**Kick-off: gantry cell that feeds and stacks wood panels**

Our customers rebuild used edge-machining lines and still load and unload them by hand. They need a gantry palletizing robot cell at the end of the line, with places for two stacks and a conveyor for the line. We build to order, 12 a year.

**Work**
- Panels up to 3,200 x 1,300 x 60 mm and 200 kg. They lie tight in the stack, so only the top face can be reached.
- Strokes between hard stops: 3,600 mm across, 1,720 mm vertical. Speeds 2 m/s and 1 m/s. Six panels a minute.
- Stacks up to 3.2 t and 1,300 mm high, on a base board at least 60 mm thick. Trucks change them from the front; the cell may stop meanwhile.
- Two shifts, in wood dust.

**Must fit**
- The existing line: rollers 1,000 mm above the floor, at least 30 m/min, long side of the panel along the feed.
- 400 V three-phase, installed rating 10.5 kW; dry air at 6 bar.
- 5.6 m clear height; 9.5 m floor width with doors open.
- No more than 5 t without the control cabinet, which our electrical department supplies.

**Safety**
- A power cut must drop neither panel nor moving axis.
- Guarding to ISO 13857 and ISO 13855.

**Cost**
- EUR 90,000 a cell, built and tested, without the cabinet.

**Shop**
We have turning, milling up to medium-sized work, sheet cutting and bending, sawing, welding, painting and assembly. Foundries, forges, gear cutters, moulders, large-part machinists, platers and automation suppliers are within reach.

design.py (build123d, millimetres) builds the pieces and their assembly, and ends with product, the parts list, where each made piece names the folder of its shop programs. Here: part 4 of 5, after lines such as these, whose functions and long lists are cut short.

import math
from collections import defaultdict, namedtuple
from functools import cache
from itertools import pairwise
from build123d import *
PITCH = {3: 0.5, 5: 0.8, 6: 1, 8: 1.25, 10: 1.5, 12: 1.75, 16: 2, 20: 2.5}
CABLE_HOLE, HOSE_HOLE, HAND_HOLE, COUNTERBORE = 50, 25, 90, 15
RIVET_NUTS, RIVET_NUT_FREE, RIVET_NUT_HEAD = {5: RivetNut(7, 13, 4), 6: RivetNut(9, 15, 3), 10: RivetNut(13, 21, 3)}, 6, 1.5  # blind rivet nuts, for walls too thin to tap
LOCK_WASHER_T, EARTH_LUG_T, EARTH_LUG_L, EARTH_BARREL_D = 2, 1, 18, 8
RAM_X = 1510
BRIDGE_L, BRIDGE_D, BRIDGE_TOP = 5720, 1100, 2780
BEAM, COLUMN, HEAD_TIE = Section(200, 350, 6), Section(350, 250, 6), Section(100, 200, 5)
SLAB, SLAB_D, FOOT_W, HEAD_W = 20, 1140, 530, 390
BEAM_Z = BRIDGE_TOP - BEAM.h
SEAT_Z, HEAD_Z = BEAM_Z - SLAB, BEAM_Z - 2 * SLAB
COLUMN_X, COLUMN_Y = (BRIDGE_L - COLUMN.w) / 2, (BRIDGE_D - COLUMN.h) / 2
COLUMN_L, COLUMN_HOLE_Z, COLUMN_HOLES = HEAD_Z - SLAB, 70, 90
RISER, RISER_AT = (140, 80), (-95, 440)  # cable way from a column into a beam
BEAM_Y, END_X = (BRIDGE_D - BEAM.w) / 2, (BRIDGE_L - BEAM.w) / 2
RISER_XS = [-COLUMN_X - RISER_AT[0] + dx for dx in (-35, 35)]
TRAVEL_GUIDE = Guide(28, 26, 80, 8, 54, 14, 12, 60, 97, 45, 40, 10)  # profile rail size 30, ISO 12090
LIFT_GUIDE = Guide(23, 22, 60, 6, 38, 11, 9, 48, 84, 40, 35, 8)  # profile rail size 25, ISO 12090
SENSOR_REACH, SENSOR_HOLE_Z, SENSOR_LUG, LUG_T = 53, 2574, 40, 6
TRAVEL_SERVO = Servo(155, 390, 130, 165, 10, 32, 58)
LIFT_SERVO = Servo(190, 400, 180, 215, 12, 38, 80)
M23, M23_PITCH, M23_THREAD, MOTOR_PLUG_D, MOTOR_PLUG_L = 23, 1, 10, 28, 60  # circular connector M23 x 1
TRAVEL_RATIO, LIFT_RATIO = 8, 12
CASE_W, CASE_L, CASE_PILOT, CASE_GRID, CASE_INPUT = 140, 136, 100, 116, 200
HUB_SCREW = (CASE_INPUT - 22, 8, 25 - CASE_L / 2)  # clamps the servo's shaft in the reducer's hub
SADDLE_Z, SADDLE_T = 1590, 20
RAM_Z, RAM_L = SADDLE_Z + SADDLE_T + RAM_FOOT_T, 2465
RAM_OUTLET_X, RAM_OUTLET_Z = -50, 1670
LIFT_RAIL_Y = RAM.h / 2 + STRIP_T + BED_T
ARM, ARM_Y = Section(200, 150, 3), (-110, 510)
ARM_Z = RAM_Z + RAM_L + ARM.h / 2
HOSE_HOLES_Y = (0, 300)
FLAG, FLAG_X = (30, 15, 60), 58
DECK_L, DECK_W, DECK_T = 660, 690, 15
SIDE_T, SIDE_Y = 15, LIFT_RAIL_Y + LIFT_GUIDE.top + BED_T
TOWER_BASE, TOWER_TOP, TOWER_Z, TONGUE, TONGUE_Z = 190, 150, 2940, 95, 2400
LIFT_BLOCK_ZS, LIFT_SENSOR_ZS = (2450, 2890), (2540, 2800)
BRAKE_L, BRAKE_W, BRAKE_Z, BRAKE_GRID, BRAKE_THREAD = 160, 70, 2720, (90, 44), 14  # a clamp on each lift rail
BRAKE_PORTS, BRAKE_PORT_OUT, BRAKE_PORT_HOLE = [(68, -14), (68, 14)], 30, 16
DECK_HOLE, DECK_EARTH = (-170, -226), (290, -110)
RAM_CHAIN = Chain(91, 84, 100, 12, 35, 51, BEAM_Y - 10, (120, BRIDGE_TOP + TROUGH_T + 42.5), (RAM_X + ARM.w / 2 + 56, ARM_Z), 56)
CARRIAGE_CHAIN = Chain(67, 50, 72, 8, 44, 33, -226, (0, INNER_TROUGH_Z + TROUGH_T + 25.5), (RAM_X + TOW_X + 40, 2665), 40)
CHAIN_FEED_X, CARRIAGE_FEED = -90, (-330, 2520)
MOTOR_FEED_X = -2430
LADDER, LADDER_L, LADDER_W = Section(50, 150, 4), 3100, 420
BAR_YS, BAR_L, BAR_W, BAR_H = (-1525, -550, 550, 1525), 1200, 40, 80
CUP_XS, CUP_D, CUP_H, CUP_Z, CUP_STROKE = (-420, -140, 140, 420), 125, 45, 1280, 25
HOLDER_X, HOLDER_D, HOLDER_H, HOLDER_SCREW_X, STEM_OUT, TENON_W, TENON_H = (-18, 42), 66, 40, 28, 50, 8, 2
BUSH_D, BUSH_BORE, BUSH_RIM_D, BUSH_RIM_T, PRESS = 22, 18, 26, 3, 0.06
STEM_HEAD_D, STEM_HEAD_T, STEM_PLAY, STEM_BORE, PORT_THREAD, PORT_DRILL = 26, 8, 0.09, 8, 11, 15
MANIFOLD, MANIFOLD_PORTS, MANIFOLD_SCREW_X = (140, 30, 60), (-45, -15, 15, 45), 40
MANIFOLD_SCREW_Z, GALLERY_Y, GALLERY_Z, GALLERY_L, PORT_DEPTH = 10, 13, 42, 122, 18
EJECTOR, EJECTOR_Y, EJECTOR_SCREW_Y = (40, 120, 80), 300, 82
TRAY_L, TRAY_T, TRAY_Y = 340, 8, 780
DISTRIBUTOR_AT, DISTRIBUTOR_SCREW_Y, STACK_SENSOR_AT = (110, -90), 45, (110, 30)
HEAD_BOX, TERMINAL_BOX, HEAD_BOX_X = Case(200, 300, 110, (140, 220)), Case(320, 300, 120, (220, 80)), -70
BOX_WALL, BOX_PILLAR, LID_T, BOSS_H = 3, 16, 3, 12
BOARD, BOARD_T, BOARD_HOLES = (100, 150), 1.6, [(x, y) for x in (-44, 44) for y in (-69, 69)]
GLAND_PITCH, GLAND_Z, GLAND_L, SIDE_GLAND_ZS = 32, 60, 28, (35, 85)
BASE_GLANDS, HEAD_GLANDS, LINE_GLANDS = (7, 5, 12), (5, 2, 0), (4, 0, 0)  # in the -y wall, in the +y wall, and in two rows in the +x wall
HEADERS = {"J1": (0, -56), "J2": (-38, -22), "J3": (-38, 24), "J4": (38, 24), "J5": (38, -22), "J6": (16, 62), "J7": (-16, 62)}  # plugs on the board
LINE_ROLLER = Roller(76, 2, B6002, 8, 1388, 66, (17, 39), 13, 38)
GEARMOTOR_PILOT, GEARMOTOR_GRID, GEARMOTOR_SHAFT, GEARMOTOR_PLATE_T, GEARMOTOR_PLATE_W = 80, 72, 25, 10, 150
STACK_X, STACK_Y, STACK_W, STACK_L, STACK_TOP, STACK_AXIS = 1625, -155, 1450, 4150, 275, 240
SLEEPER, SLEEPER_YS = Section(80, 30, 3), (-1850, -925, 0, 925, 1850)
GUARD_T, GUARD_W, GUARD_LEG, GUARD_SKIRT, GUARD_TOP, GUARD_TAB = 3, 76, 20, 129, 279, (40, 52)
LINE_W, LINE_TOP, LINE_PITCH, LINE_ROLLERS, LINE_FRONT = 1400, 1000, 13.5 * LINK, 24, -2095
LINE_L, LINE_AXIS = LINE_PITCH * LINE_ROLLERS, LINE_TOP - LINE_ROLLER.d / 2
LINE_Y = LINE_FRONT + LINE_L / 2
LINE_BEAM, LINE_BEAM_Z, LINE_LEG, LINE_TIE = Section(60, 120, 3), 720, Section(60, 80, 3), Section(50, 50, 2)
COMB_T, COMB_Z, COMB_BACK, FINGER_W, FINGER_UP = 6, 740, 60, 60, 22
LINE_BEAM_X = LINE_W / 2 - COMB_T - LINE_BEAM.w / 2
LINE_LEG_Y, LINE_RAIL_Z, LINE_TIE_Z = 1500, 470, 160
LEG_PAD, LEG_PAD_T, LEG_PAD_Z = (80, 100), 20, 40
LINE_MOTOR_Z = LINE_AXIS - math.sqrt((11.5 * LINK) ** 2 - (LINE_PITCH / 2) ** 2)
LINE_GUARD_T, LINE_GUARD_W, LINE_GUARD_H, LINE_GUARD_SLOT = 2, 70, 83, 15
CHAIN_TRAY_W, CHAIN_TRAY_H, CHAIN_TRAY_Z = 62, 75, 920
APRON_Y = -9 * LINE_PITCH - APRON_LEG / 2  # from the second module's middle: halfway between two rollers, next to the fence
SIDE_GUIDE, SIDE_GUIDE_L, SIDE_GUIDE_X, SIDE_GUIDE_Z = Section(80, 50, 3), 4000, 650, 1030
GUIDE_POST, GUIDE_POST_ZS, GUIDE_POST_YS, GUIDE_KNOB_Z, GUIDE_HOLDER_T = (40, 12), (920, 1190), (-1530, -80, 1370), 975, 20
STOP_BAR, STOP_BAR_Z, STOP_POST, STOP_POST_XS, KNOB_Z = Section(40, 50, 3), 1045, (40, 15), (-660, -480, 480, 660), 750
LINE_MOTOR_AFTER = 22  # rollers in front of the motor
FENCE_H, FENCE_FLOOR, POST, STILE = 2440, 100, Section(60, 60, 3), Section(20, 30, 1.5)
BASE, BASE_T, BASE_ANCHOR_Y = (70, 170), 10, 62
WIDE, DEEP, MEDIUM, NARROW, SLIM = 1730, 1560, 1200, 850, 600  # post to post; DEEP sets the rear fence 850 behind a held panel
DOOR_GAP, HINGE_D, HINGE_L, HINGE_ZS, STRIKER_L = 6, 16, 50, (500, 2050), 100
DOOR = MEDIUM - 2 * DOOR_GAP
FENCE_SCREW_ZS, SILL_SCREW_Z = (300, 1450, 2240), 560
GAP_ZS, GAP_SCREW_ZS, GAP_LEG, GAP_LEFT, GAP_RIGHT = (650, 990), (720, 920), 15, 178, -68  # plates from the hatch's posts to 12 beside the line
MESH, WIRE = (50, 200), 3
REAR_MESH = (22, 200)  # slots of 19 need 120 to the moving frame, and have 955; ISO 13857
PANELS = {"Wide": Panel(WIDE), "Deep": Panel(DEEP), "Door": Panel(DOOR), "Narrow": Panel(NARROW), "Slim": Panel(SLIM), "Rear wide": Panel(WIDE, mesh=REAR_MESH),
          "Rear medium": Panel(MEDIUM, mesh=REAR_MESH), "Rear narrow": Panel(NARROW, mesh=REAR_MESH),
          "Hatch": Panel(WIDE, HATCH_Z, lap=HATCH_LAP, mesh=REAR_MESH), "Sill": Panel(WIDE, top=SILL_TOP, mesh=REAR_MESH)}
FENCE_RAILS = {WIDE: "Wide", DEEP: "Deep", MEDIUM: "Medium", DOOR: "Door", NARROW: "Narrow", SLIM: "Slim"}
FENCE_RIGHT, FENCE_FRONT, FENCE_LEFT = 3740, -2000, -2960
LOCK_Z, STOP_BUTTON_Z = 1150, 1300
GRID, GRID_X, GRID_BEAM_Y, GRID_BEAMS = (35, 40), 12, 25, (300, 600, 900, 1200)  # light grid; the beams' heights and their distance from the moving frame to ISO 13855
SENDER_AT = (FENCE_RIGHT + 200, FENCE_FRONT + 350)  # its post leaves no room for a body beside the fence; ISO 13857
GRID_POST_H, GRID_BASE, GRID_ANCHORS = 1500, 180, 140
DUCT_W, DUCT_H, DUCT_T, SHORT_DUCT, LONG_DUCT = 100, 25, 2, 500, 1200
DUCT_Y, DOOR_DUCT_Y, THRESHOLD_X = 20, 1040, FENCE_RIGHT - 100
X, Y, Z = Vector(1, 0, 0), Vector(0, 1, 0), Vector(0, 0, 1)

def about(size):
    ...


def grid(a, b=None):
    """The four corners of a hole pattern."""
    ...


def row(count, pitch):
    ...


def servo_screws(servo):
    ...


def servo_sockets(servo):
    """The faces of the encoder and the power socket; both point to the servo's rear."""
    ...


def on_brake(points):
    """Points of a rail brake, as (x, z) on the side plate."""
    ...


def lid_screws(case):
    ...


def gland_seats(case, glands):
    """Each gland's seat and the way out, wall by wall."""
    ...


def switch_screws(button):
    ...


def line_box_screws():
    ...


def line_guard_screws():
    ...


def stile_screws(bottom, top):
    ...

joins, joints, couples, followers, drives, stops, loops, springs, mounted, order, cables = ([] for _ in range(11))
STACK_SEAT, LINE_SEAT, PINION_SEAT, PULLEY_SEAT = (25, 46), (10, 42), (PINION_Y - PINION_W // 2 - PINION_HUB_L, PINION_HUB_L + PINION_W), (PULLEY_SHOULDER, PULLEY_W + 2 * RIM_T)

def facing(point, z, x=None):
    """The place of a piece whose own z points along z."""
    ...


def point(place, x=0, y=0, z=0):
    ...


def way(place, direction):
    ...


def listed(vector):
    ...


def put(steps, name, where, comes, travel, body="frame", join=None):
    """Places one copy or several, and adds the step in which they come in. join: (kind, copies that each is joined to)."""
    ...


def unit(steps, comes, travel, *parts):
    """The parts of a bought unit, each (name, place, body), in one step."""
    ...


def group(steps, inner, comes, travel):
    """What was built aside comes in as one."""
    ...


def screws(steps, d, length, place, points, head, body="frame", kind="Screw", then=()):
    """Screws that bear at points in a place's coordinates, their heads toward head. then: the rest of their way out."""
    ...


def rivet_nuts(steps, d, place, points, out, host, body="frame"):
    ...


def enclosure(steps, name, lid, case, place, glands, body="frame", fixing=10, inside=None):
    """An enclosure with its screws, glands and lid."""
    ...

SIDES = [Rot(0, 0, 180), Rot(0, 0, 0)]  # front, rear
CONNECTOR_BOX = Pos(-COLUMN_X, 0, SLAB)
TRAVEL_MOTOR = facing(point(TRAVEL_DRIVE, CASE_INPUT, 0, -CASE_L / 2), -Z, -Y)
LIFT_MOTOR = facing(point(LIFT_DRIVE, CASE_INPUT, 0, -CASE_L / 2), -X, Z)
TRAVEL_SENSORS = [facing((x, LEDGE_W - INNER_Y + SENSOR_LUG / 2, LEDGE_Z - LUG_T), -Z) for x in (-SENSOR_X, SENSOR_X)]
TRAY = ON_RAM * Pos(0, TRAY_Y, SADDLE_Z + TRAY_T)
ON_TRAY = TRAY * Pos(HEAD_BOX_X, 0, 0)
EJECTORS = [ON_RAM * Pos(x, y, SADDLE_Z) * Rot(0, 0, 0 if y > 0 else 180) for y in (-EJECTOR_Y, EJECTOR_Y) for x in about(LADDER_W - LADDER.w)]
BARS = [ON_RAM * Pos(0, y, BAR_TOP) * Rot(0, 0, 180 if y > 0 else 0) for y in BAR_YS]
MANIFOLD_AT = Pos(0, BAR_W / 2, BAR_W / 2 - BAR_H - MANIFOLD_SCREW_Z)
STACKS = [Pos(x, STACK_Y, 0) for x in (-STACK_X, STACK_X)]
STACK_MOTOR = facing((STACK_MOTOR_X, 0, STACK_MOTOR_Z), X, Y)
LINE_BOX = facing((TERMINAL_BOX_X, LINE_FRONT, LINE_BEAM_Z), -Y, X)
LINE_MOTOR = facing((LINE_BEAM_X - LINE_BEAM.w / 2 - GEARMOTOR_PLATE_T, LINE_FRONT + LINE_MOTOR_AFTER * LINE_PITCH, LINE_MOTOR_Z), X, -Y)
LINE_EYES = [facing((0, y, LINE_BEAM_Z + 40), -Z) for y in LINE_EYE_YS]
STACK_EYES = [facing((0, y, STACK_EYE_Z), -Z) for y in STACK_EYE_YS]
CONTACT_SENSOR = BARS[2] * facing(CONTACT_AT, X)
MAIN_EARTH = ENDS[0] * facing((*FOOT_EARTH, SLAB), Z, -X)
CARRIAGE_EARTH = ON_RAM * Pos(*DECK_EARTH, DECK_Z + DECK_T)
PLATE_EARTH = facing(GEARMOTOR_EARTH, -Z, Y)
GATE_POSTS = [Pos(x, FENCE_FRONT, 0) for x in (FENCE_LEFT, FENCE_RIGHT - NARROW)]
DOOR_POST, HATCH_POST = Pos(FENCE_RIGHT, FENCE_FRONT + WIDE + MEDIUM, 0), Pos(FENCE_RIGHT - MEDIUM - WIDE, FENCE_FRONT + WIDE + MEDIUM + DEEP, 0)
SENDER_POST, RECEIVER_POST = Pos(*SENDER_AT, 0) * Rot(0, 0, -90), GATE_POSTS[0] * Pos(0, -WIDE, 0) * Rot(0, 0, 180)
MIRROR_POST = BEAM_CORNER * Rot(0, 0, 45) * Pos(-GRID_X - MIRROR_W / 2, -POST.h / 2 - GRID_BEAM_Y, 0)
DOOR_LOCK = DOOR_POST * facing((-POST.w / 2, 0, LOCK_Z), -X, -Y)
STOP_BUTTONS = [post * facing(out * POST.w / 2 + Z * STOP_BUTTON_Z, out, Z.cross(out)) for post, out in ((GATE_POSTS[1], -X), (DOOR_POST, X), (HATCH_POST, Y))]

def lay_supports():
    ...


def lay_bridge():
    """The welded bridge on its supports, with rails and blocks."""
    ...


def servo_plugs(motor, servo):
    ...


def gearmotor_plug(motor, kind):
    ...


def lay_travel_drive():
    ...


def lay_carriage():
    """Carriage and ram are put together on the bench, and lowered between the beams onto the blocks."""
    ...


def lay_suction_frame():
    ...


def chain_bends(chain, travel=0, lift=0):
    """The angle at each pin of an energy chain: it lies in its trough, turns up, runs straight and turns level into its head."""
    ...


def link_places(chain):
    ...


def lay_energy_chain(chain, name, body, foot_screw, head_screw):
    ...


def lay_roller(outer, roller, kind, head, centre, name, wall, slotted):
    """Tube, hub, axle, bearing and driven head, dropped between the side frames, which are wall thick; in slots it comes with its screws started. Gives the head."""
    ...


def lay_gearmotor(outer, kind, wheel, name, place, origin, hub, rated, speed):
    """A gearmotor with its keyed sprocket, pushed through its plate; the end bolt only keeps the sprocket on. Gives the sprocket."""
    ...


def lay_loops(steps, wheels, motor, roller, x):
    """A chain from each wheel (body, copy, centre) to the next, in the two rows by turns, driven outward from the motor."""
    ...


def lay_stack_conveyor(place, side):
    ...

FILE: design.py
def lay_line_module(place, first):
    steps = []
    beams = put(steps, "Line beam", [place * Pos(x, 0, LINE_BEAM_Z) for x in (-LINE_BEAM_X, LINE_BEAM_X)], None, 0)
    ends = [put(steps, "Line cross beam", place * turn * Pos(0, (LINE_BEAM.w - LINE_L) / 2, LINE_BEAM_Z), way(turn, -Y), 50, join=("weld", *beams)) for turn in SIDES]
    legs, feet = [], []
    for side, beam in zip((-1, 1), beams):
        spots = [place * Pos(side * LINE_BEAM_X, y, 0) for y in (-LINE_LEG_Y, LINE_LEG_Y)]
        legs.append(put(steps, "Line leg", [spot * Pos(0, 0, LEG_PAD_Z + LEG_PAD_T) for spot in spots], -Z, 50, join=("weld", beam)))
        put(steps, "Line stringer", place * Pos(side * LINE_BEAM_X, 0, LINE_RAIL_Z), X * side, 80, join=("weld", *legs[-1]))
        for spot, leg in zip(spots, legs[-1]):
            put(steps, "Leg pad", spot * Pos(0, 0, LEG_PAD_Z), -Z, 50, join=("weld", leg))
        combs = put(steps, "Comb", [place * Pos(side * (LINE_W - COMB_T) / 2 - COMB_T / 2, y, COMB_Z) for y in about(LINE_L / 2)], X * side, 50, join=("weld", beam))
        feet += spots
    # Where the motor's chains come up there is no tray yet: the open chains start 485 inside the fence's opening, and ISO 13857 asks for 850
    for y, comb in list(zip(about(LINE_L / 2), combs))[:1 if first else 2]:
        put(steps, "Chain tray", place * Pos(LINE_W / 2 - COMB_T - CHAIN_TRAY_W, y, CHAIN_TRAY_Z), -X, 50, join=("weld", comb))
    for y in GUIDE_POST_YS:
        put(steps, "Guide holder", place * Pos(LINE_W / 2, y, COMB_Z), X, 50, join=("weld", combs[y > 0]))
    for y, pair in zip((-LINE_LEG_Y, LINE_LEG_Y), zip(*legs)):
        put(steps, "Line tie", place * Pos(0, y, LINE_TIE_Z), Y, 100, join=("weld", *pair))
    if first:
        put(steps, "Line motor plate", Pos(LINE_MOTOR.position), -X, 50, join=("weld", beams[1]))
        for eye in LINE_EYES:
            tie = put(steps, "Line tie", Pos(0, eye.position.Y - (SENSOR_LUG + LINE_TIE.w) / 2, LINE_BEAM_Z + LINE_TIE.h / 2), -Z, 150, join=("weld", *beams))
            put(steps, "Sensor lug", Pos(eye.position), Y, 50, join=("weld", tie))
            put(steps, "Light sensor", eye, -Z, 200)
        rivet_nuts(steps, 10, Pos(0, LINE_FRONT, KNOB_Z), [(x, 0, 0) for x in STOP_POST_XS], -Y, ends[1])
        rivet_nuts(steps, 6, Pos(0, LINE_FRONT, LINE_BEAM_Z), [(x, 0, z) for x, z in line_box_screws()], -Y, ends[1])
    else:
        put(steps, "Line apron", place * Pos(0, APRON_Y, 0), -Y, 100, join=("weld", *beams))
    for foot in feet:
        mounted.append(unit(steps, -Z, 70, ("Levelling foot", foot, "frame"), ("Levelling foot base", foot, "frame"))[1])
    group(order, steps, Y, 300)


def lay_side_guide(module):
    steps, outside = [], SIDE_GUIDE_X + SIDE_GUIDE.w
    place = module * Pos(outside - SIDE_GUIDE.w / 2, 0, SIDE_GUIDE_Z)
    guide = put(steps, "Side guide", place, None, 0)
    put(steps, "Guide post", [module * Pos(outside, y, GUIDE_KNOB_Z) for y in GUIDE_POST_YS], X, 50, join=("weld", guide))
    for out in (-Y, Y):
        put(steps, "Side guide cap", place * facing(out * SIDE_GUIDE_L / 2, out, X), out, 30, join=("press", guide))
    group(order, steps, Z, 150)
    put(order, "Star knob", [module * facing((outside + GUIDE_POST[1], y, GUIDE_KNOB_Z), X) for y in GUIDE_POST_YS], X, 35)


def lay_line_conveyor():
    modules = [Pos(0, LINE_Y + k * LINE_L, 0) for k in range(2)]
    for module in modules:
        lay_line_module(module, module is modules[0])
    seam = Pos(0, LINE_Y + LINE_L / 2, LINE_BEAM_Z)
    screws(order, 12, 20, seam, [(x, LINE_BEAM.wall, 0) for x in about(LINE_W / 2)], Y, kind="Bolt", then=[Y * 100, Z * 400])
    put(order, "Nut M12", [seam * facing((x, -LINE_BEAM.wall, 0), -Y) for x in about(LINE_W / 2)], [-Y * 120, Z * 400], 0)
    inner = LINE_ROLLER.span / 2
    # 0.75 kW at 1400 rpm, 10:1 at 90 %: 1.7 kN in the first chain, and 1.2 kN at the rollers, of which a panel needs 500 N to slow down at 1 m/s2
    sprocket = lay_gearmotor(order, "Line", "Line motor sprocket", "line", LINE_MOTOR, inner - LINE_ROLLER.head - LINE_MOTOR.position.X, LINE_SEAT, 45, 840)
    wheels = []
    for k in range(2 * LINE_ROLLERS):
        body, centre = f"line roller {k + 1}", Vector(0, LINE_FRONT + (k + 0.5) * LINE_PITCH, LINE_AXIS)
        wheels.append((body, lay_roller(order, LINE_ROLLER, "Line", "Line sprocket head", centre, body, COMB_T, True), centre))
    wheels.insert(LINE_MOTOR_AFTER, ("line", sprocket, Vector(0, LINE_MOTOR.position.Y, LINE_MOTOR_Z)))
    lay_loops(order, wheels, LINE_MOTOR_AFTER, LINE_ROLLER, inner - LINE_ROLLER.head)
    for module in modules:
        for y in about(LINE_L / 2):
            place = module * Pos(LINE_W / 2 + LINE_GUARD_T, y, 0)
            put(order, "Line guard", place * Pos(0, 0, LINE_TOP - LINE_GUARD_T), Z, 100)
            screws(order, 6, 10, place, [(0, *at) for at in line_guard_screws()], X)
        lay_side_guide(module)
    stop, place = [], Pos(0, LINE_FRONT - STOP_POST[1] / 2, STOP_BAR_Z)
    bar = put(stop, "Stop bar", place, None, 0)
    put(stop, "Stop bar post", [Pos(x, LINE_FRONT, STOP_BAR_Z - STOP_BAR.h / 2) for x in STOP_POST_XS], -Z, 50, join=("weld", bar))
    put(stop, "Stop pad", place * Pos(0, STOP_BAR.w / 2, 0), Y, 50, join=("glue", bar))
    for out in (-X, X):
        put(stop, "Stop bar cap", place * facing(out * LINE_W / 2, out, Y), out, 30, join=("press", bar))
    group(order, stop, -Y, 100)
    put(order, "Star knob", [facing((x, LINE_FRONT - STOP_POST[1], KNOB_Z), -Y) for x in STOP_POST_XS], -Y, 35)
    enclosure(order, "Terminal box", "Terminal box lid", TERMINAL_BOX, LINE_BOX, LINE_GLANDS, fixing=16)


def panel_steps(kind, place, body="frame"):
    """A welded frame with its mesh on the outer side, toward -y. Gives the steps and the two stiles."""
    (pitch, bottom, top, lap, _), steps = PANELS[kind], []
    middle, short = (bottom + top) / 2, kind in ("Hatch", "Sill")
    stiles = put(steps, f"{kind} stile" if short else "Stile", [place * turn * Pos((pitch - POST.w - STILE.w) / 2, 0, bottom) for turn in SIDES], None, 0, body)
    levels = [bottom + STILE.w / 2, top - STILE.w / 2] + [middle] * (not short)
    rails = put(steps, f"{FENCE_RAILS[pitch]} fence rail", [place * Pos(0, 0, z) for z in levels], way(place, Y), 50, body, ("weld", *stiles))
    put(steps, f"{kind} mesh", place * Pos(0, -STILE.h / 2, middle - lap / 2), way(place, -Y), 50, body, ("weld", *stiles, *rails[:2]))
    return steps, stiles


def hinge_places(place):
    return [place * Pos((POST.w + DOOR_GAP - MEDIUM) / 2, -(POST.h + HINGE_D) / 2, z) for z in HINGE_ZS]


def lay_door(place):
    """The leaf is flush with the outside of its posts, and is hung on its pins while it stands open."""
    leaf, edge, out = place * Pos(0, (STILE.h - POST.h) / 2, 0), (DOOR - POST.w - STILE.w) / 2, way(place, -Y)
    steps, stiles = panel_steps("Door", leaf, "door")
    put(steps, "Hinge socket", hinge_places(place), out, 30, "door", ("weld", stiles[0]))
    striker = put(steps, "Door striker", leaf * Pos(edge, POST.h / 2, LOCK_Z), -out, 50, "door", ("weld", stiles[1]))
    put(steps, "Door handle", leaf * Pos(edge + 4.5, -STILE.h / 2, LOCK_Z - 100), out, 30, "door", ("weld", stiles[1]))
    pins = {"at": listed(hinge_places(place)[0].position), "axis": [0, 0, -1]}
    group(order, steps, [Z * 60, out * 300], 0)
    order[-1]["turn"] = {**pins, "angle": 90}
    tops = [pin * Pos(0, 0, HINGE_L + 0.5) for pin in hinge_places(place)]
    put(order, "Hinge washer", tops, [Z * 20, out * 100], 0)
    for top in tops:
        screws(order, 6, 12, top, [Z * 1.6], Z, then=[out * 100])
    joints.append({"name": "door", "type": "hinge", "on": "frame", "moves": "door", **pins, "range": [0, 178.5], "holds_by": "hand"})
    stops.append({"joint": "door", "at": 0, "between": [striker, "Door interlock-1"]})


def lay_panel(kind, place, posts):
    pitch, bottom, top, *_ = PANELS[kind]
    for turn, post in zip(SIDES, posts):
        rivet_nuts(order, 6, place * turn, [((pitch - POST.w) / 2, 0, z) for z in stile_screws(bottom, top)], -X, post)
    # Outside the hatch and the sill stand the line's legs and guide posts, so these two come from inside
    group(order, panel_steps(kind, place)[0], way(place, Y if kind in ("Hatch", "Sill") else -Y), 100)
    for turn in SIDES:
        inward = way(place * turn, -X)
        clear = [inward * 30, way(place, Y) * 100, *[inward * -150] * (kind == "Sill"), Z * FENCE_H]
        screws(order, 6, 16, place * turn, [((pitch - POST.w) / 2 - STILE.wall, 0, z) for z in stile_screws(bottom, top)], -X, then=clear)


def lay_fence_run(start, legs):
    """Posts and panels from a first post on, with the outside on the right; legs: (direction, kind of panel)."""
    spots = [start.position]
    for direction, kind in legs:
        spots.append(spots[-1] + direction * (MEDIUM if kind == "Door" else PANELS[kind].pitch))
    bays = [facing((a + b) / 2, Z, b - a) for a, b in pairwise(spots)]
    posts = []
    for spot, (direction, kind), bay in zip(spots, legs + [(legs[-1][0], None)], bays + [None]):
        place, steps = facing(spot, Z, direction), []
        base = put(steps, "Post base", place, None, 0)
        post = put(steps, "Fence post", place * Pos(0, 0, BASE_T) * Rot(0, 0, 0 if posts else -90), Z, 50, join=("weld", base))
        if kind == "Door":
            put(steps, "Hinge pin", hinge_places(bay), way(bay, -Y), 30, join=("weld", post))
        put(steps, "Post cap", place * Pos(0, 0, FENCE_H), Z, 30, join=("press", post))
        group(order, steps, Z, 100)
        mounted.append(base)
        posts.append(post)
    for (_, kind), place, pair in zip(legs, bays, pairwise(posts)):
        if kind == "Door":
            lay_door(place)
            continue
        if kind == "Hatch":
            lay_panel("Sill", place, pair)
        lay_panel(kind, place, pair)
    return posts


def lay_grid_post(place):
    steps = []
    base = put(steps, "Grid post base", place, None, 0)
    post = put(steps, "Grid post", place * Pos(0, 0, BASE_T), Z, 50, join=("weld", base))
    put(steps, "Post cap", place * Pos(0, 0, GRID_POST_H), Z, 30, join=("press", post))
    group(order, steps, Z, 100)
    mounted.append(base)
    return post


def lay_fence():
    """The front stays open for the stacks. A light grid shuts the bay before it: its beams run forward from beside the right fence, and from a mirror across to the end
    of the left wing. The fence turns the rear left corner, and the cabinet closes the rest of that side."""
    right = lay_fence_run(GATE_POSTS[1], [(X, "Narrow"), (Y, "Wide"), (Y, "Door"), (Y, "Deep"), (-X, "Rear medium"), (-X, "Rear wide"), (-X, "Hatch"), (-X, "Rear wide"),
                                          (-X, "Rear narrow"), (-Y, "Deep")])
    left = lay_fence_run(GATE_POSTS[0] * Pos(-SLIM, 0, 0), [(X, "Slim"), (-Y, "Wide")])
    for name, spot, out, post in (("Left gap plate", HATCH_POST * Pos(-WIDE, 0, 0), X, right[7]), ("Right gap plate", HATCH_POST, -X, right[6])):
        place = spot * Pos(out * POST.w / 2)
        rivet_nuts(order, 6, place, [Z * z for z in GAP_SCREW_ZS], out, post)
        put(order, name, place, -Y, 100)
        screws(order, 6, 16, place, [out * GUARD_T + Z * z for z in GAP_SCREW_ZS], out)
    for place, post in zip((DOOR_LOCK, *STOP_BUTTONS), (right[3], right[0], right[3], right[6])):
        button = place is not DOOR_LOCK
        rivet_nuts(order, 6, place, [(0, y, 0) for y in switch_screws(button)], Z, post)
        put(order, "Stop button" if button else "Door interlock", place, way(place, Z), 50)
        screws(order, 6, 20, place, [(0, y, 5) for y in switch_screws(button)], Z)
    posts = lay_grid_post(SENDER_POST), lay_grid_post(MIRROR_POST), left[2]
    for name, spot, post in zip(("Light grid sender", "Light grid mirror", "Light grid receiver"), (SENDER_POST, MIRROR_POST, RECEIVER_POST), posts):
        place = spot * Pos(0, POST.h / 2, 0)
        rivet_nuts(order, 6, place, [Z * z for z in FENCE_SCREW_ZS[:2]], Y, post)
        put(order, name, place, way(place, Y), 50)
        screws(order, 6, 20, place, [(0, 5, z) for z in FENCE_SCREW_ZS[:2]], Y)


def lay_floor_ducts():
    """Between the stack conveyors, from them to the door's post, and along the door's threshold."""
    inside, outside = STACK_X - STACK_W / 2 - 10, STACK_X + STACK_W / 2 + 10
    threshold = [Pos(THRESHOLD_X, DOOR_POST.position.Y - MEDIUM / 2 + y, 0) * Rot(0, 0, 90) for y in about(SHORT_DUCT + 2)]
    short = [Pos(SHORT_DUCT / 2 - inside, DUCT_Y, 0), *threshold]
    long = [Pos(inside - LONG_DUCT / 2, DUCT_Y, 0), Pos((outside + FENCE_RIGHT - BASE[1] / 2) / 2, DOOR_DUCT_Y, 0)]
    for name, where in (("Short floor duct", short), ("Long floor duct", long)):
        mounted.extend(put(order, name, where, Z, 50))


def lay_out():
    """Screws on the moving links and the drives that have no lock washer go in with medium-strength thread locker."""
    lay_supports()
    lay_bridge()
    lay_travel_drive()
    lay_carriage()
    lay_suction_frame()
    lay_energy_chain(CARRIAGE_CHAIN, "carriage chain", "carriage", 20, 16)
    lay_energy_chain(RAM_CHAIN, "ram chain", "ram", 16, 20)
    lay_stack_conveyor(STACKS[0], "left")
    lay_stack_conveyor(STACKS[1], "right")
    lay_line_conveyor()
    lay_fence()
    lay_floor_ducts()
    lay_cables()


# ---------------------------------------------------------------- Cables and hoses

ORANGE, SHEATH, HOSE, EARTH = "#d2491c rubber", "black rubber", "#2a6fb5 plastic", "#8fae2b plastic"
COIL_AT, COIL_R, COIL_TURNS, COIL_PITCH = Vector(-2640, -105, 2985), 195, 2, 30
PLUGGED, FLOOR_Z, BEAM_FLOOR_Z = 5, 8, BEAM_Z + BEAM.wall + 8


def run(body, d, *corners, place=Pos()):
    """Points along straight lines between corners, which are rounded to six diameters where there is room."""
    corners = [point(place, *corner) for corner in corners]
    spans = [b - a for a, b in pairwise(corners)]
    room = [span.length / (1.02 + (0 < k < len(spans) - 1)) for k, span in enumerate(spans)]
    stations = [(corners[0], spans[0])]
    for corner, (a, b), free in zip(corners[1:], pairwise(spans), pairwise(room)):
        back = min(6 * d * math.tan(math.radians(a.get_angle(b)) / 2), *free)
        stations += [(corner - a.normalized() * back, a), (corner + b.normalized() * back, b)]
    return [[body, listed(p), listed(heading.normalized())] for p, heading in [*stations, (corners[-1], spans[-1])]]


def cable(d, finish, *parts):
    cables.append({"d": d, "finish": finish, "through": [station for part in parts for station in part]})


def in_chain(chain, name, lane):
    return [[f"{name} {k + 1}", listed(point(place, chain.pitch / 2, lane)), listed(way(place, X))] for k, place in enumerate(link_places(chain))]


def from_base(side, k):
    """From a socket in the connector box's lid through a gland in its front (-1) or rear (1) wall."""
    x, z = row(BASE_GLANDS[side > 0], GLAND_PITCH)[k], SLAB + GLAND_Z
    return [(x - COLUMN_X, side * 32, SLAB + TERMINAL_BOX.h), (x - COLUMN_X, side * 32, z), (x - COLUMN_X, side * (TERMINAL_BOX.w / 2 + GLAND_L + 20), z)]


def up_column(side, k, hole, across, up):
    """On through a column and one of two risers into a beam; across and up give its place in the holes."""
    x, z, y = about(COLUMN_HOLES)[hole] - COLUMN_X + across, SLAB + COLUMN_HOLE_Z + up, side * (RISER_AT[1] - up)
    riser = RISER_XS[hole] + across
    return from_base(side, k) + [(x, side * (COLUMN_Y - COLUMN.h / 2 - 15), z), (x, y, z), (x, y, 400), (riser, y, HEAD_Z - 300), (riser, y, BEAM_Z + 120)]


def along_beam(corners, lane, x):
    """On along the floor of a beam to x."""
    start = corners[-1][0]
    return corners + [(start + 150, lane, BEAM_Z + 120), (start + 350, lane, BEAM_FLOOR_Z), (x, lane, BEAM_FLOOR_Z)]


def on_floor(k, lane, x):
    """From a socket in the connector box's lid through a gland in its side, off the foot plate, and in a lane along the floor to x."""
    gland, edge = point(CONNECTOR_BOX, *gland_seats(TERMINAL_BOX, BASE_GLANDS)[sum(BASE_GLANDS[:2]) + k][0]), FOOT_W / 2 - COLUMN_X
    inside = 60 - COLUMN_X - 25 * (k % 2 == 0)
    return [(inside, gland.Y, SLAB + TERMINAL_BOX.h), (inside, gland.Y, gland.Z), (edge - 10, gland.Y, gland.Z), (edge + 60, DUCT_Y + lane, FLOOR_Z), (x, DUCT_Y + lane, FLOOR_Z)]


def lay_travel_cables():
    for k, d, across, radius in ((0, 13, -10, COIL_R), (1, 9, 10, COIL_R - 25)):
        plug, feed, first = point(servo_plugs(TRAVEL_MOTOR, TRAVEL_SERVO)[1 - k], z=MOTOR_PLUG_L), MOTOR_FEED_X - across, COIL_AT + X * radius
        supply = up_column(1, k + 1, 0, across, 0)
        supply += [(feed, RAM_CHAIN.y, BEAM_Z + 120), (feed, RAM_CHAIN.y, BRIDGE_TOP + 70), (feed, first.Y + 120, BRIDGE_TOP + 70), first - Z * 135, first - Z * 30]
        coil = []
        for quarter in range(1, 4 * COIL_TURNS + 1):
            out = X.rotate(Axis.Y, -90 * quarter)
            coil.append(["frame", listed(COIL_AT + out * radius - Y * COIL_PITCH * quarter / 4), listed(out.rotate(Axis.Y, -90))])
        last = first - Y * COIL_PITCH * COIL_TURNS
        top = plug.Z + 75
        cable(d, ORANGE, run("frame", d, *supply), coil, run("frame", d, last + Z * 40, (last.X, last.Y, top), (plug.X, plug.Y, top), plug - Z * PLUGGED))
    for k, (sensor, across, lane) in enumerate(zip(TRAVEL_SENSORS, (-15, -7), (-380, -395))):
        plug, level = point(sensor, z=28), SENSOR_HOLE_Z
        corners = along_beam(up_column(-1, k, 0, across, 12 * k - 6), lane, plug.X - 110)
        cable(6, SHEATH, run("frame", 6, *corners, (plug.X, -430, level), (plug.X, plug.Y, level), plug))


def lay_carriage_cables():
    chain, name = CARRIAGE_CHAIN, "carriage chain"
    hole_x, level = RAM_X + DECK_HOLE[0], chain.end[1]
    power, encoder = (point(plug, z=MOTOR_PLUG_L) for plug in servo_plugs(LIFT_MOTOR, LIFT_SERVO))
    lower, upper = (Vector(RAM_X + FLAG_X, SIDE_Y + SIDE_T + 28, z) for z in LIFT_SENSOR_ZS)
    inlet, outlet = (Vector(RAM_X + x, -LIFT_RAIL_Y - LIFT_GUIDE.top - BRAKE_PORT_OUT, z) for x, z in on_brake(BRAKE_PORTS))
    round_tower = [outlet, outlet - Y * 27, outlet + Vector(TOWER_BASE + 10, -27)]
    cable(6, HOSE, run("carriage", 6, *round_tower, *[(p.X, -p.Y, p.Z) for p in round_tower[::-1]]))

    def to_servo(plug, lane, turn):
        y = chain.y + lane
        return [(hole_x, y, level), (hole_x, y, plug.Z + 20), (RAM_X + DECK_L / 2, y, plug.Z + 10), (plug.X + turn, y, plug.Z), plug + X * turn, plug - X * PLUGGED]

    def to_sensor(plug, x):
        return [(x, plug.Y + 40, plug.Z), plug + Y * 40, plug]

    ends = [(9, ORANGE, -1, (0, 4, -12), to_servo(encoder, -1, 90)), (13, ORANGE, 13, (0, 10, 6), to_servo(power, 13, 60)),
            (6, SHEATH, -20, (1, -8, 0), [(hole_x + 45, chain.y - 20, level), (hole_x + 45, chain.y - 20, lower.Z), *to_sensor(lower, hole_x + 45)]),
            (6, SHEATH, -12, (1, 8, 0), [(hole_x - 12, chain.y - 12, level), (hole_x - 12, chain.y - 12, upper.Z + 20), (hole_x - 45, -SIDE_Y, upper.Z + 20), *to_sensor(upper, hole_x - 45)]),
            (6, HOSE, 23, (1, 0, 12), [(hole_x + 75, chain.y + 23, level), (hole_x + 13, chain.y - 9, level), (hole_x + 13, chain.y - 9, inlet.Z), (inlet.X, chain.y - 9, inlet.Z), inlet])]
    for k, (d, finish, lane, riser, end) in enumerate(ends):
        x, y, z = CARRIAGE_FEED[0] - 0.8 * lane, chain.y + lane, CARRIAGE_FEED[1]
        corners = along_beam(up_column(-1, k + 2, *riser), -BEAM_Y - 40 + 2 * lane, x - 250)
        corners += [(x, -BEAM_Y - 40 + 2 * lane, z), (x, y, z), (x + 130, y, z), (-2 * chain.pitch, y, chain.start[1]), (-chain.pitch / 2, y, chain.start[1])]
        cable(d, finish, run("frame", d, *corners), in_chain(chain, name, lane), run("carriage", d, (chain.end[0] - chain.tail / 2, y, level), *end))


def into_head_box(k, header):
    """From outside a gland of the head box to a plug on the board."""
    (gland, out), (x, y) = gland_seats(HEAD_BOX, HEAD_GLANDS)[k], HEADERS[header]
    inside = [(x, y, GLAND_Z)] if gland.X == x else [gland - out * 20, (x, y, GLAND_Z + 5)]
    return [point(ON_TRAY, *corner) for corner in (gland + out * 70, *inside, (x, y, BOSS_H + BOARD_T + 7.5))]


def lay_ram_cables():
    chain, name = RAM_CHAIN, "ram chain"
    inlet = point(TRAY, DISTRIBUTOR_AT[0], DISTRIBUTOR_AT[1] - 39, 25)
    loop, out = ARM_Z + ARM.h / 2 + 110, RAM_X + RAM_OUTLET_X
    signal = [(RAM_X - 12, chain.y - 12, ARM_Z), (RAM_X - 12, 0, ARM_Z), (RAM_X - 12, 0, RAM_OUTLET_Z + 800), (out - 12, 0, RAM_OUTLET_Z + 400), (out - 12, 0, RAM_OUTLET_Z), (out - 12, 200, RAM_OUTLET_Z), *into_head_box(2, "J1")]
    air = [(RAM_X, chain.y + 12, ARM_Z), (RAM_X, HOSE_HOLES_Y[1], ARM_Z), (RAM_X, HOSE_HOLES_Y[1], loop), (RAM_X, 0, loop), (RAM_X, 0, RAM_Z + RAM_L - 50), (RAM_X + 12, 0, RAM_OUTLET_Z + 800),
           (out + 12, 0, RAM_OUTLET_Z + 400), (out + 12, 0, RAM_OUTLET_Z), (out + 12, 200, RAM_OUTLET_Z), inlet - Y * 120, inlet]
    for k, d, finish, lane, end in ((3, 9, SHEATH, -12, signal), (4, 12, SHEATH, 12, air)):
        y = chain.y + lane
        level, down = chain.start[1], chain.start[0] - 55
        bow = [(CHAIN_FEED_X, y, level + 180), (down, y, level + 180), (down, y, level)] if end is air else [(CHAIN_FEED_X, y, level)]
        corners = along_beam(up_column(1, k, 1, lane, 0), y, CHAIN_FEED_X) + bow + [(chain.start[0], y, level)]
        cable(d, finish, run("frame", d, *corners), in_chain(chain, name, lane), run("ram", d, (chain.end[0] - chain.tail / 2, y, ARM_Z), *end))

def lay_head_cables():
    sensor = point(TRAY, *STACK_SENSOR_AT, 28)
    out, *rest = into_head_box(6, "J6")
    cable(6, SHEATH, run("ram", 6, sensor, (sensor.X, sensor.Y, out.Z + 15), (sensor.X, out.Y, out.Z), out, *rest))
    sensor, lying, (out, *rest) = point(CONTACT_SENSOR, z=28), TRAY.position.Z + 5, into_head_box(5, "J7")
    beside = RAM_X + HEAD_BOX_X + HEAD_BOX.l / 2 + 25
    cable(6, SHEATH, run("ram", 6, sensor, sensor - X * 40, (sensor.X - 40, sensor.Y, lying), (beside, TRAY_Y - TRAY_L / 2, lying), (beside, out.Y + 50, lying), out + Y * 50, *rest))
    outlets = [point(TRAY, DISTRIBUTOR_AT[0], DISTRIBUTOR_AT[1] + y, 48) for y in row(4, 18)]
    for ejector, bar, gland, header, outlet in zip(EJECTORS, BARS, (1, 3, 0, 4), ("J2", "J5", "J3", "J4"), outlets):
        plug, port, vacuum = point(ejector, 0, 38, EJECTOR[2]), point(ejector, EJECTOR[0] / 2 + 12, 0, 30), point(ejector, 0, EJECTOR[1] / 2 + 14, 40)
        side, front, high = math.copysign(1, plug.X - RAM_X), plug.Y < 0, plug.Z + 45
        lane, low = RAM_X + side * (LADDER_W / 2 - 50), SADDLE_Z + SADDLE_T + 4  # tied down on the saddle, under the carriage's lower collar
        passing = [(plug.X, plug.Y + 80, high), (plug.X, -150, low), (plug.X, 120, low), (lane, 260, high), (lane, EJECTOR_Y + 80, high)] if front else []
        cable(6, SHEATH, run("ram", 6, plug, (plug.X, plug.Y, high), *(passing or [(plug.X, plug.Y + 80, high)]), *into_head_box(gland, header)))
        apart, level = port + way(ejector, X) * 36, outlet.Z + 55 + 10 * front
        cable(8, HOSE, run("ram", 8, outlet, (outlet.X, outlet.Y, level), (apart.X, EJECTOR_Y + 150, level), *[(apart.X, EJECTOR_Y, apart.Z)] * front, apart, port))
        elbow = point(bar * MANIFOLD_AT, MANIFOLD[0] / 2 + 18, GALLERY_Y, GALLERY_Z + 30)
        turn = Vector(vacuum.X, elbow.Y, vacuum.Z) - way(ejector, Y) * 95
        cable(12, HOSE, run("ram", 12, vacuum, turn, (elbow.X, elbow.Y, vacuum.Z), elbow))
    for n, bar in enumerate(BARS):
        for k, (port, x) in enumerate(zip(MANIFOLD_PORTS, CUP_XS)):
            start, end = point(MANIFOLD_AT, port, MANIFOLD[1] + 22, GALLERY_Z), Vector(x, BAR_W / 2 + STEM_OUT + 30, BUSH_RIM_T + STEM_HEAD_T + 18)
            far = abs(x) > LADDER_W / 2
            reach = end.Y + (75 if far else 45)
            fixed = [start, (port, reach, start.Z), (0.6 * x if far else (port + x) / 2, reach, start.Z if far else (start.Z + end.Z) / 2)]
            sprung = [(0.8 * x if far else 0.75 * x, reach, end.Z - (10 if far else 16)), (x, reach, end.Z), end]
            cable(12, HOSE, run("ram", 12, *fixed, place=bar)[:-1], run(f"cup {4 * n + k + 1}", 12, *sprung, place=bar)[1:])


def lay_conveyor_cables():
    """The stack conveyors' cables run inside their frames, those of the sensors over the sleepers."""
    over = SLEEPER.h + 4
    for stack, motor_way, eye_ways in ((STACKS[0], (0, -100), ((5, -70), (3, -80))), (STACKS[1], (4, -9), ((7, -18), (6, -25)))):
        plug = point(gearmotor_plug(stack * STACK_MOTOR, "Stack"), z=MOTOR_PLUG_L)
        corners = on_floor(*motor_way, plug.X - 300)
        cable(10, SHEATH, run("frame", 10, *corners, (plug.X - 180, corners[-1][1], 70), (plug.X - 120, plug.Y, 100), plug - X * 120, plug + X * PLUGGED))
        for eye, eye_way, aside in zip(STACK_EYES, eye_ways, (-120, -130)):
            plug = point(stack * eye, z=28)
            corners = on_floor(*eye_way, plug.X + aside - 120)
            cable(6, SHEATH, run("frame", 6, *corners, (plug.X + aside, corners[-1][1], over), (plug.X + aside, plug.Y + 150, over), (plug.X, plug.Y + 70, over), (plug.X, plug.Y, over), plug))
    glands = [point(LINE_BOX, x, -TERMINAL_BOX.w / 2, GLAND_Z) for x in row(LINE_GLANDS[0], GLAND_PITCH)]
    under, inside = LINE_BEAM_Z - LINE_BEAM.h / 2 - 20, LINE_BEAM_X - LINE_BEAM.w / 2 - 8

    def into_line_box(k):
        x, y, z = glands[k]
        return [(x, LINE_FRONT + 130, under), (x, LINE_FRONT + 70, z - 90), (x, y, z - 90), (x, y, z + 150), (x, LINE_FRONT - BOX_WALL, z + 150)]

    leg, gap = LINE_Y - LINE_LEG_Y + LINE_LEG.h / 2 + 30, STACK_X - STACK_W / 2 - LONG_DUCT - 25
    cable(12, SHEATH, run("frame", 12, *on_floor(2, -34, gap), (gap, leg + 400, FLOOR_Z), (20 - inside, leg + 150, FLOOR_Z), (20 - inside, leg, FLOOR_Z), (20 - inside, leg, under), (glands[0].X, leg - 150, under), *into_line_box(0)))
    for k, eye in enumerate(LINE_EYES, 1):
        plug = point(eye, z=28)
        cable(6, SHEATH, run("frame", 6, plug, (plug.X, plug.Y, under - 10 * k), (glands[k].X, plug.Y - 80, under - 10 * k), *into_line_box(k)))
    motor = point(gearmotor_plug(LINE_MOTOR, "Line"), z=MOTOR_PLUG_L)
    cable(10, SHEATH, run("frame", 10, motor, motor - Y * 60, (inside, motor.Y - 340, LINE_BEAM_Z - 25), (inside, leg - 100, LINE_BEAM_Z - 25), (glands[3].X, leg - 250, under), *into_line_box(3)))


def lay_safety_cables():
    """Through the ducts, and under the outer flange of the right stack conveyor; along the fence they are tied to its rails and posts."""
    flange, over_base, post = STACK_X + STACK_W / 2 - 5, BASE_T + 5, POST.w / 2 + 5
    door, hatch, gate = (spot.position for spot in (DOOR_POST, HATCH_POST, GATE_POSTS[1]))
    lanes = [DOOR_DUCT_Y + y for y in row(4, 14)]

    def to_door(k):
        lane, level = 9 + 8 * k, 4 + 7 * k
        return on_floor(8 + k, lane, flange - 150) + [(flange, DUCT_Y + lane, level), (flange, lanes[k], level), (flange + 60, lanes[k], FLOOR_Z)]

    def to_front(k, y):
        """On past the door, just inside it, and along the right fence's bottom rail to y."""
        x, z = THRESHOLD_X + about(20)[k], FENCE_FLOOR + 20 - 10 * k
        past = door.Y - MEDIUM - 100
        return to_door(k) + [(x, lanes[k], FLOOR_Z), (x, past, FLOOR_Z), (FENCE_RIGHT - post, past - 200, z), (FENCE_RIGHT - post, y, z)]

    def up_to(switch, half, z=over_base):
        """Up the post to the box's lower end."""
        entry = point(switch, 0, -half, 25)
        beside = entry - way(switch, Z) * 20
        return [(beside.X, beside.Y, z), beside - Z * 150, entry - Z * 60, entry]

    sender, receiver = (point(spot, side * (GRID_X + GRID[0] / 2), (POST.h + GRID[1]) / 2, GRID_BEAMS[0] - 60) for spot, side in ((SENDER_POST, -1), (RECEIVER_POST, 1)))
    # Round the left foot plate, along the foot of the cabinet, and along the wing's bottom rail
    corners, front, cabinet, z = on_floor(1, -110, 0)[:-1], -SLAB_D / 2 - 10, FENCE_LEFT - SLIM + 100, FENCE_FLOOR + 20
    behind, wing = FENCE_FRONT + post + 15, FENCE_LEFT + post + 5
    corners += [(corners[-1][0], front, FLOOR_Z), (cabinet, front, FLOOR_Z), (cabinet, behind + 300, FLOOR_Z), (cabinet, behind, z), (wing, behind, z), (wing, receiver.Y, z)]
    cable(6, SHEATH, run("frame", 6, *corners, (receiver.X, receiver.Y, z), receiver))
    # Off the rail, and out under the right fence
    inside, under = THRESHOLD_X - 50, SENDER_AT[1] + post + 5
    corners = to_front(0, under + 350) + [(inside, under + 150, over_base), (inside, under, over_base), (sender.X, under, over_base)]
    cable(6, SHEATH, run("frame", 6, *corners, (sender.X, sender.Y, z), sender))
    corners = to_front(1, gate.Y + post + 20)
    cable(7, SHEATH, run("frame", 7, *corners, (gate.X - post, *corners[-1][1:]), *up_to(STOP_BUTTONS[0], 35, corners[-1][2])))
    for k, switch, half in ((2, DOOR_LOCK, 130), (3, STOP_BUTTONS[1], 35)):
        corners = up_to(switch, half)
        cable(7, SHEATH, run("frame", 7, *to_door(k), (corners[0][0], lanes[k], over_base), *corners))
    first, second = ([entry, entry + Z * 60, entry + Z * 150 - way(button, Z) * 20] for button in STOP_BUTTONS[1:] for entry in [point(button, 0, 35, 25)])
    along = [door + X * post, door + Vector(post, 100), door + Y * 200, Vector(door.X, hatch.Y), hatch + X * 200, hatch + Vector(100, post), hatch + Y * post]
    cable(7, SHEATH, run("frame", 7, *first, *[corner + Z * (FENCE_H + 8) for corner in along], *second[::-1]))


def lay_earth_cables():
    """10 mm2, from the connector box to the left foot plate, and from the case of the lift motor and of each gearmotor to the frame that carries it."""
    barrel = Vector(EARTH_LUG_L - 2, 0, EARTH_BARREL_D / 2)
    lug, corners = point(MAIN_EARTH, *barrel), from_base(1, 0)[:-1]
    cable(6, EARTH, run("frame", 6, *corners, (corners[-1][0], lug.Y, SLAB + GLAND_Z), lug + X * 35, lug))
    case = point(LIFT_MOTOR, LIFT_SERVO.flange / 2 - PLUGGED, 0, -80)
    lug = point(CARRIAGE_EARTH, *barrel)
    cable(6, EARTH, run("carriage", 6, lug, lug + X * 35, (case.X - 50, case.Y, case.Z + 60), case + Z * 60, case))
    lug = point(PLATE_EARTH, *barrel)
    for motor in (*(stack * STACK_MOTOR for stack in STACKS), LINE_MOTOR):
        cable(6, EARTH, run("frame", 6, lug, (lug.X, 95, lug.Z), (lug.X, 95, -80), (30, 95, -140), (30, 95, -180 - PLUGGED), place=motor))


def lay_cables():
    lay_travel_cables()
    lay_carriage_cables()
    lay_ram_cables()
    lay_head_cables()
    lay_conveyor_cables()
    lay_safety_cables()
    lay_earth_cables()


# ---------------------------------------------------------------- The show

def show():
    """Takes a panel from the right stack, lays it on the line and goes on to the left stack."""
    pick, place = -600, LINE_TOP + 20 - CUP_Z
    right, middle, left = STACK_X - RAM_X, -RAM_X, -STACK_X - RAM_X
    moves = [((right, pick), 0.9, {}), ((right, 200), 1.1, {}), ((middle, 0), 1.5, {}), ((middle, place), 0.6, {}), ((middle, 200), 0.8, {"line": 600}), ((left, -300), 1.6, {"line": 1300, "left stack": 260, "right stack": 260})]
    steps, here, fed = [], (0, 0), defaultdict(float)
    for there, seconds, feeds in moves:
        count = max(4, round(math.dist(here, there) / 60))
        for k in range(1, count + 1):
            share = (1 - math.cos(math.pi * k / count)) / 2
            travel, lift = (a + (b - a) * share for a, b in zip(here, there))
            move = {"travel": travel, "lift": lift}
            for name, turn in feeds.items():
                fed[name] -= turn / count
                move[name] = fed[name]
            for chain, name, rise in ((CARRIAGE_CHAIN, "carriage chain", 0), (RAM_CHAIN, "ram chain", lift)):
                move.update({f"{name} {n + 1}": a - b for n, (a, b) in enumerate(zip(chain_bends(chain, travel, rise), chain_bends(chain))) if n + 1 not in (3, chain.links - 10)})
            steps.append({"move": {name: round(value, 3) for name, value in move.items() if any(j["name"] == name for j in joints)}, "seconds": round(seconds / count, 3), "steady": True})
        here = there
    return steps


# ---------------------------------------------------------------- What the pieces are

STEEL, ALUMINIUM = "mild steel S235", "aluminium 6061-T6"
WHITE, GREY, LIGHT_GREY, DARK, BLACK, YELLOW = "#dddbd0 paint", "#96948f paint", "#c3c6c4 paint", "#3c3c3e paint", "#1b1b1c paint", "#dcb81e paint"
ZINC, BLACKENED, BRIGHT = "zinc steel", "blackened steel", "aluminium"
TRAVEL_SERVO_NAME = "AC servo motor 400 V 3 kW 10 Nm 3000 rpm with 24 V spring brake 15 Nm and multi-turn absolute encoder"
LIFT_SERVO_NAME = "AC servo motor 400 V 5 kW 16 Nm 3000 rpm with 24 V spring brake 48 Nm and multi-turn absolute encoder"
TRAVEL_REDUCER_NAME, LIFT_REDUCER_NAME = (f"right-angle planetary reducer {ratio}:1, size 140" for ratio in (TRAVEL_RATIO, LIFT_RATIO))
TRAVEL_ABSORBER_NAME = "self-compensating safety shock absorber M45 x 1.5, 75 stroke, 2040 J, with return spring and positive stop"
LIFT_ABSORBER_NAME = "self-compensating safety shock absorber M45 x 1.5, 50 stroke, 1360 J, with return spring and positive stop"
STACK_HEAD_NAME = "roller sprocket head 08B, 2 x 14 teeth, with bearing 6205, for tube 89 x 3"
LINE_HEAD_NAME = "roller sprocket head 08B, 2 x 13 teeth, with bearing 6002, for tube 76 x 2"
MESH_NAME, REAR_MESH_NAME = (f"welded wire mesh {w} x {h} x {WIRE}, cut to size" for w, h in (MESH, REAR_MESH))
GRID_NAME = "safety light grid, type 4, four beams at 300, 20 m range, 20 ms, 24 V, two outputs"
FOOT_NAME = "levelling foot 80, M16 x 80, with lock nut and anchor tab"


def made(material, finish):
    return {"material": material, "finish": finish}


def bought(name, material, finish, grams=None, with_threads=None):
    return {"bought": name, "material": material, "finish": finish, **({"grams": grams} if grams else {}), **({"threads": with_threads} if with_threads else {})}


def threads(male, d, points, along, length, pitch=None):
    return [{"male": male, "d": d, "pitch": pitch or PITCH[d], "from": listed(Vector(p)), "to": listed(Vector(p) + along * length)} for p in points]


def tapped(d, points, along, length, pitch=None):
    return threads(False, d, points, along, length, pitch)


def stud(d, length, pitch=None):
    return threads(True, d, [(0, 0, 0)], -Z, length, pitch)


def rivet_nut(d):
    nut = RIVET_NUTS[d]
    return {**bought(f"blind rivet nut M{d} with a countersunk head, for a {nut.wall} mm wall", "steel", ZINC, None, tapped(d, [-Z * RIVET_NUT_FREE], -Z, nut.length - RIVET_NUT_FREE)), "set": True}


def socket_threads(points, out):
    return threads(True, M23, points, Vector(out), M23_THREAD, M23_PITCH)


def gearmotor_threads(socket, out):
    return tapped(8, grid(GEARMOTOR_GRID), -Z, 16) + socket_threads([socket], out)


def reducer_threads(servo):
    return tapped(servo.screw, [(CASE_INPUT, y, z - CASE_L / 2) for y, z in servo_screws(servo)], -X, 28)


def box_threads(case, glands):
    walls = [thread for seat, out in gland_seats(case, glands) for thread in tapped(20, [seat], -out, BOX_WALL, 1.5)]
    return tapped(5, [(x, y, case.h) for x, y in lid_screws(case)], -Z, 14) + walls


def block_threads(guide):
    return tapped(guide.screw, [(x, y, guide.top) for x, y in grid(guide.grid)], -Z, guide.thread)


SEAT = bought("steel-filled epoxy casting resin for machine seats, 130 MPa", "epoxy resin", "grey plastic")
PIECES = {
    "Foot plate": made(STEEL, WHITE),
    "Column": made(STEEL, WHITE),
    "Head tie": made(STEEL, WHITE),
    "Head plate": made(STEEL, WHITE),
    "Seat plate": made(STEEL, WHITE),
    "Rear beam": made(STEEL, WHITE),
    "Front beam": made(STEEL, WHITE),
    "End beam": made(STEEL, WHITE),
    "Ledge": made(STEEL, WHITE),
    "Sensor lug": made(STEEL, WHITE),
    "Top trough": made(STEEL, WHITE),
    "Inner trough": made(STEEL, WHITE),
    "Drive bracket": made(STEEL, WHITE),
    "Tension plate": made(STEEL, WHITE),
    "Stop block": made(STEEL, WHITE),
    "End washer": made(STEEL, ZINC),
    "Fork cheek": made(STEEL, ZINC),
    "Fork back": made(STEEL, ZINC),
    "Idler": made(STEEL, BLACKENED),
    "Idler axle": made("steel C45", BLACKENED),
    "Idler spacer": made(STEEL, BLACKENED),
    "Belt anchor": made(ALUMINIUM, BRIGHT),
    "Deck": made(STEEL, DARK),
    "Side plate": made(STEEL, DARK),
    "Collar": made(STEEL, DARK),
    "Lower collar": made(STEEL, DARK),
    "Striker": made(STEEL, DARK),
    "Adjuster lug": made(STEEL, DARK),
    "Drive foot": made(STEEL, DARK),
    "Web": made(STEEL, DARK),
    "Tower cheek": made(STEEL, DARK),
    "Drive plate": made(STEEL, DARK),
    "Gusset": made(STEEL, DARK),
    "Tow plate": made(STEEL, DARK),
    "Pinion": made("case-hardening steel 16MnCr5", BLACKENED),
    "Ram tube": made(STEEL, GREY),
    "Ram foot": made(STEEL, GREY),
    "Rail strip": made(STEEL, GREY),
    "Rack strip": made(STEEL, GREY),
    "Flag": made(STEEL, GREY),
    "Catch block": made(STEEL, GREY),
    "Catch rib": made(STEEL, GREY),
    "Chain arm": made(STEEL, WHITE),
    "Arm cap": bought("ribbed tube plug 200 x 150", "LDPE", "white plastic"),
    "Ladder rail": made(ALUMINIUM, WHITE),
    "Ladder end": made(ALUMINIUM, WHITE),
    "Rung": made(ALUMINIUM, WHITE),
    "Saddle": made(ALUMINIUM, WHITE),
    "Bar pad": made(ALUMINIUM, WHITE),
    "Contact lug": made(ALUMINIUM, WHITE),
    "Tray": made(ALUMINIUM, WHITE),
    "Cup bar": made("aluminium 6063-T6", BRIGHT),
    "Cup holder": made(ALUMINIUM, BRIGHT),
    "Manifold": made(ALUMINIUM, BRIGHT),
    "Stem bush": made("phosphor bronze", "bronze"),
    "Stem": made("stainless steel 303", "stainless steel"),
    "Stem spring": made("stainless steel 304", "stainless steel"),
    "Interface board": made("FR4", "green plastic"),
    "Stack rail": made(STEEL, WHITE),
    "Stack rail mirrored": made(STEEL, WHITE),
    "Stack end": made(STEEL, WHITE),
    "Sleeper": made(STEEL, WHITE),
    "Stack stop": made(STEEL, WHITE),
    "Stack tie": made(STEEL, WHITE),
    "Stack motor plate": made(STEEL, WHITE),
    "Line beam": made(STEEL, WHITE),
    "Comb": made(STEEL, WHITE),
    "Chain tray": made(STEEL, WHITE),
    "Guide holder": made(STEEL, WHITE),
    "Line leg": made(STEEL, WHITE),
    "Leg pad": made(STEEL, WHITE),
    "Line tie": made(STEEL, WHITE),
    "Line stringer": made(STEEL, WHITE),
    "Line motor plate": made(STEEL, WHITE),
    "Line apron": made(STEEL, WHITE),
    "Line cross beam": made(STEEL, WHITE),
    "Chain guard": made(STEEL, BLACK),
    "Chain guard mirrored": made(STEEL, BLACK),
    "Line guard": made(STEEL, BLACK),
    "Side guide": made(STEEL, LIGHT_GREY),
    "Guide post": made(STEEL, BLACK),
    "Stop bar": made(STEEL, BLACK),
    "Stop bar post": made("structural steel S355", BLACK),
    "Wheel washer": made(STEEL, ZINC),
    "Stack tube": made(STEEL, "#76837e zinc steel"),
    "Stack axle": made("steel C45", ZINC),
    "Stack hub": made(STEEL, ZINC),
    "Line tube": made(STEEL, "#45423f paint"),
    "Line axle": made(STEEL, ZINC),
    "Line hub": made(STEEL, DARK),
    "Fence post": made(STEEL, YELLOW),
    "Post base": made(STEEL, YELLOW),
    "Grid post": made(STEEL, YELLOW),
    "Grid post base": made(STEEL, YELLOW),
    "Left gap plate": made(STEEL, BLACK),
    "Right gap plate": made(STEEL, BLACK),
    "Stile": made(STEEL, BLACK),
    "Hatch stile": made(STEEL, BLACK),
    "Sill stile": made(STEEL, BLACK),
    "Wide fence rail": made(STEEL, BLACK),
    "Deep fence rail": made(STEEL, BLACK),
    "Medium fence rail": made(STEEL, BLACK),
    "Door fence rail": made(STEEL, BLACK),
    "Narrow fence rail": made(STEEL, BLACK),
    "Slim fence rail": made(STEEL, BLACK),
    "Wide mesh": bought(MESH_NAME, STEEL, BLACK),
    "Hatch mesh": bought(REAR_MESH_NAME, STEEL, BLACK),
    "Sill mesh": bought(REAR_MESH_NAME, STEEL, BLACK),
    "Rear wide mesh": bought(REAR_MESH_NAME, STEEL, BLACK),
    "Rear medium mesh": bought(REAR_MESH_NAME, STEEL, BLACK),
    "Rear narrow mesh": bought(REAR_MESH_NAME, STEEL, BLACK),
    "Deep mesh": bought(MESH_NAME, STEEL, BLACK),
    "Door mesh": bought(MESH_NAME, STEEL, BLACK),
    "Narrow mesh": bought(MESH_NAME, STEEL, BLACK),
    "Slim mesh": bought(MESH_NAME, STEEL, BLACK),
    "Door striker": made(STEEL, BLACK),
    "Hinge pin": bought("weld-on hinge 100 x 16, pin tapped M6", STEEL, YELLOW, None, tapped(6, [Z * (HINGE_L + 0.5)], -Z, 14)),
    "Hinge socket": bought("weld-on hinge 100 x 16, pin tapped M6", STEEL, BLACK),
    "Hinge washer": bought("large washer 6.4 x 18 x 1.6, ISO 7093", "steel", ZINC),
    "Door handle": bought("weld-on bow handle 140", STEEL, BLACK),
    "Post cap": bought("ribbed tube plug 60 x 60", "LDPE", "yellow plastic"),
    "Stack stop cap": bought("ribbed tube plug 60 x 60", "LDPE", "white plastic"),
    "Side guide cap": bought("ribbed tube plug 80 x 50", "LDPE", "black plastic"),
    "Blanking plug": bought(f"blanking plug for a {HAND_HOLE} mm hole", "LDPE", "white plastic"),
    "Stop pad": bought("cellular polyurethane buffer strip 38 x 40, cut to length", "foam", "black rubber"),
    "Short floor duct": bought("walk-on floor cable duct 100 x 25 x 500", "aluminium", BRIGHT),
    "Long floor duct": bought("walk-on floor cable duct 100 x 25 x 1200", "aluminium", BRIGHT),
    "Travel rail seat": SEAT,
    "Travel block seat": SEAT,
    "Lift rail seat": SEAT,
    "Lift block seat": SEAT,
    "Brake seat": SEAT,
    "Rack seat": SEAT,
    "Travel rail": bought("profile rail size 30, hardened and ground", "steel", "steel", 19200),
    "Travel block": bought("ball guide block size 30 with double wipers and grease nipple", "steel", "steel", 900, block_threads(TRAVEL_GUIDE)),
    "Lift rail": bought("profile rail size 25, hardened and ground", "steel", "steel", 7100),
    "Lift block": bought("ball guide block size 25 with double wipers and grease nipple", "steel", "steel", 510, block_threads(LIFT_GUIDE)),
    "Rail brake": bought("spring-applied clamp and brake for a size 25 rail, 4500 N, opened by air at 5.5 bar", "steel", BLACKENED, 2000, tapped(8, [(x, y, LIFT_GUIDE.top) for x, y in grid(*BRAKE_GRID)], -Z, BRAKE_THREAD)),
    "Port plug": bought("blanking plug for a 6 mm push-in port, 10 bar", "PA6", "black plastic"),
    "Travel servo": bought(TRAVEL_SERVO_NAME, "aluminium", BLACK, 13500, socket_threads(servo_sockets(TRAVEL_SERVO), -Z)),
    "Travel rotor": bought(TRAVEL_SERVO_NAME, "steel", "steel", 3500),
    "Travel reducer": bought(TRAVEL_REDUCER_NAME, "steel", BLACK, 13000, reducer_threads(TRAVEL_SERVO)),
    "Travel output shaft": bought(TRAVEL_REDUCER_NAME, "steel", "steel", 2300, tapped(12, [Z * (sum(PULLEY_SEAT) - 1)], -Z, 28)),
    "Travel input shaft": bought(TRAVEL_REDUCER_NAME, "steel", "steel", 1900, tapped(6, [Vector(HUB_SCREW) - Y * 9], -Y, 20)),
    "Lift servo": bought(LIFT_SERVO_NAME, "aluminium", BLACK, 18500, socket_threads(servo_sockets(LIFT_SERVO), -Z)),
    "Lift rotor": bought(LIFT_SERVO_NAME, "steel", "steel", 5500),
    "Lift reducer": bought(LIFT_REDUCER_NAME, "steel", BLACK, 14000, reducer_threads(LIFT_SERVO)),
    "Lift output shaft": bought(LIFT_REDUCER_NAME, "steel", "steel", 2200, tapped(12, [Z * (sum(PINION_SEAT) - 1)], -Z, 28)),
    "Lift input shaft": bought(LIFT_REDUCER_NAME, "steel", "steel", 1800, tapped(6, [Vector(HUB_SCREW) - Y * 9], -Y, 20)),
    "Motor plug": bought("M23 cable plug with crimp contacts and cord grip, 630 V 30 A", "brass", "nickel", 130, tapped(M23, [(0, 0, 0)], Z, M23_THREAD, M23_PITCH)),
    "Rivet nut M5": rivet_nut(5),
    "Rivet nut M6": rivet_nut(6),
    "Rivet nut M10": rivet_nut(10),
    "Lock washer M10": bought("wedge-locking washer pair for M10, DIN 25201", "steel", ZINC),
    "Lock washer M12": bought("wedge-locking washer pair for M12, DIN 25201", "steel", ZINC),
    "Earth lug": bought("crimp ring lug M6 for 10 mm2, DIN 46234", "copper", "nickel"),
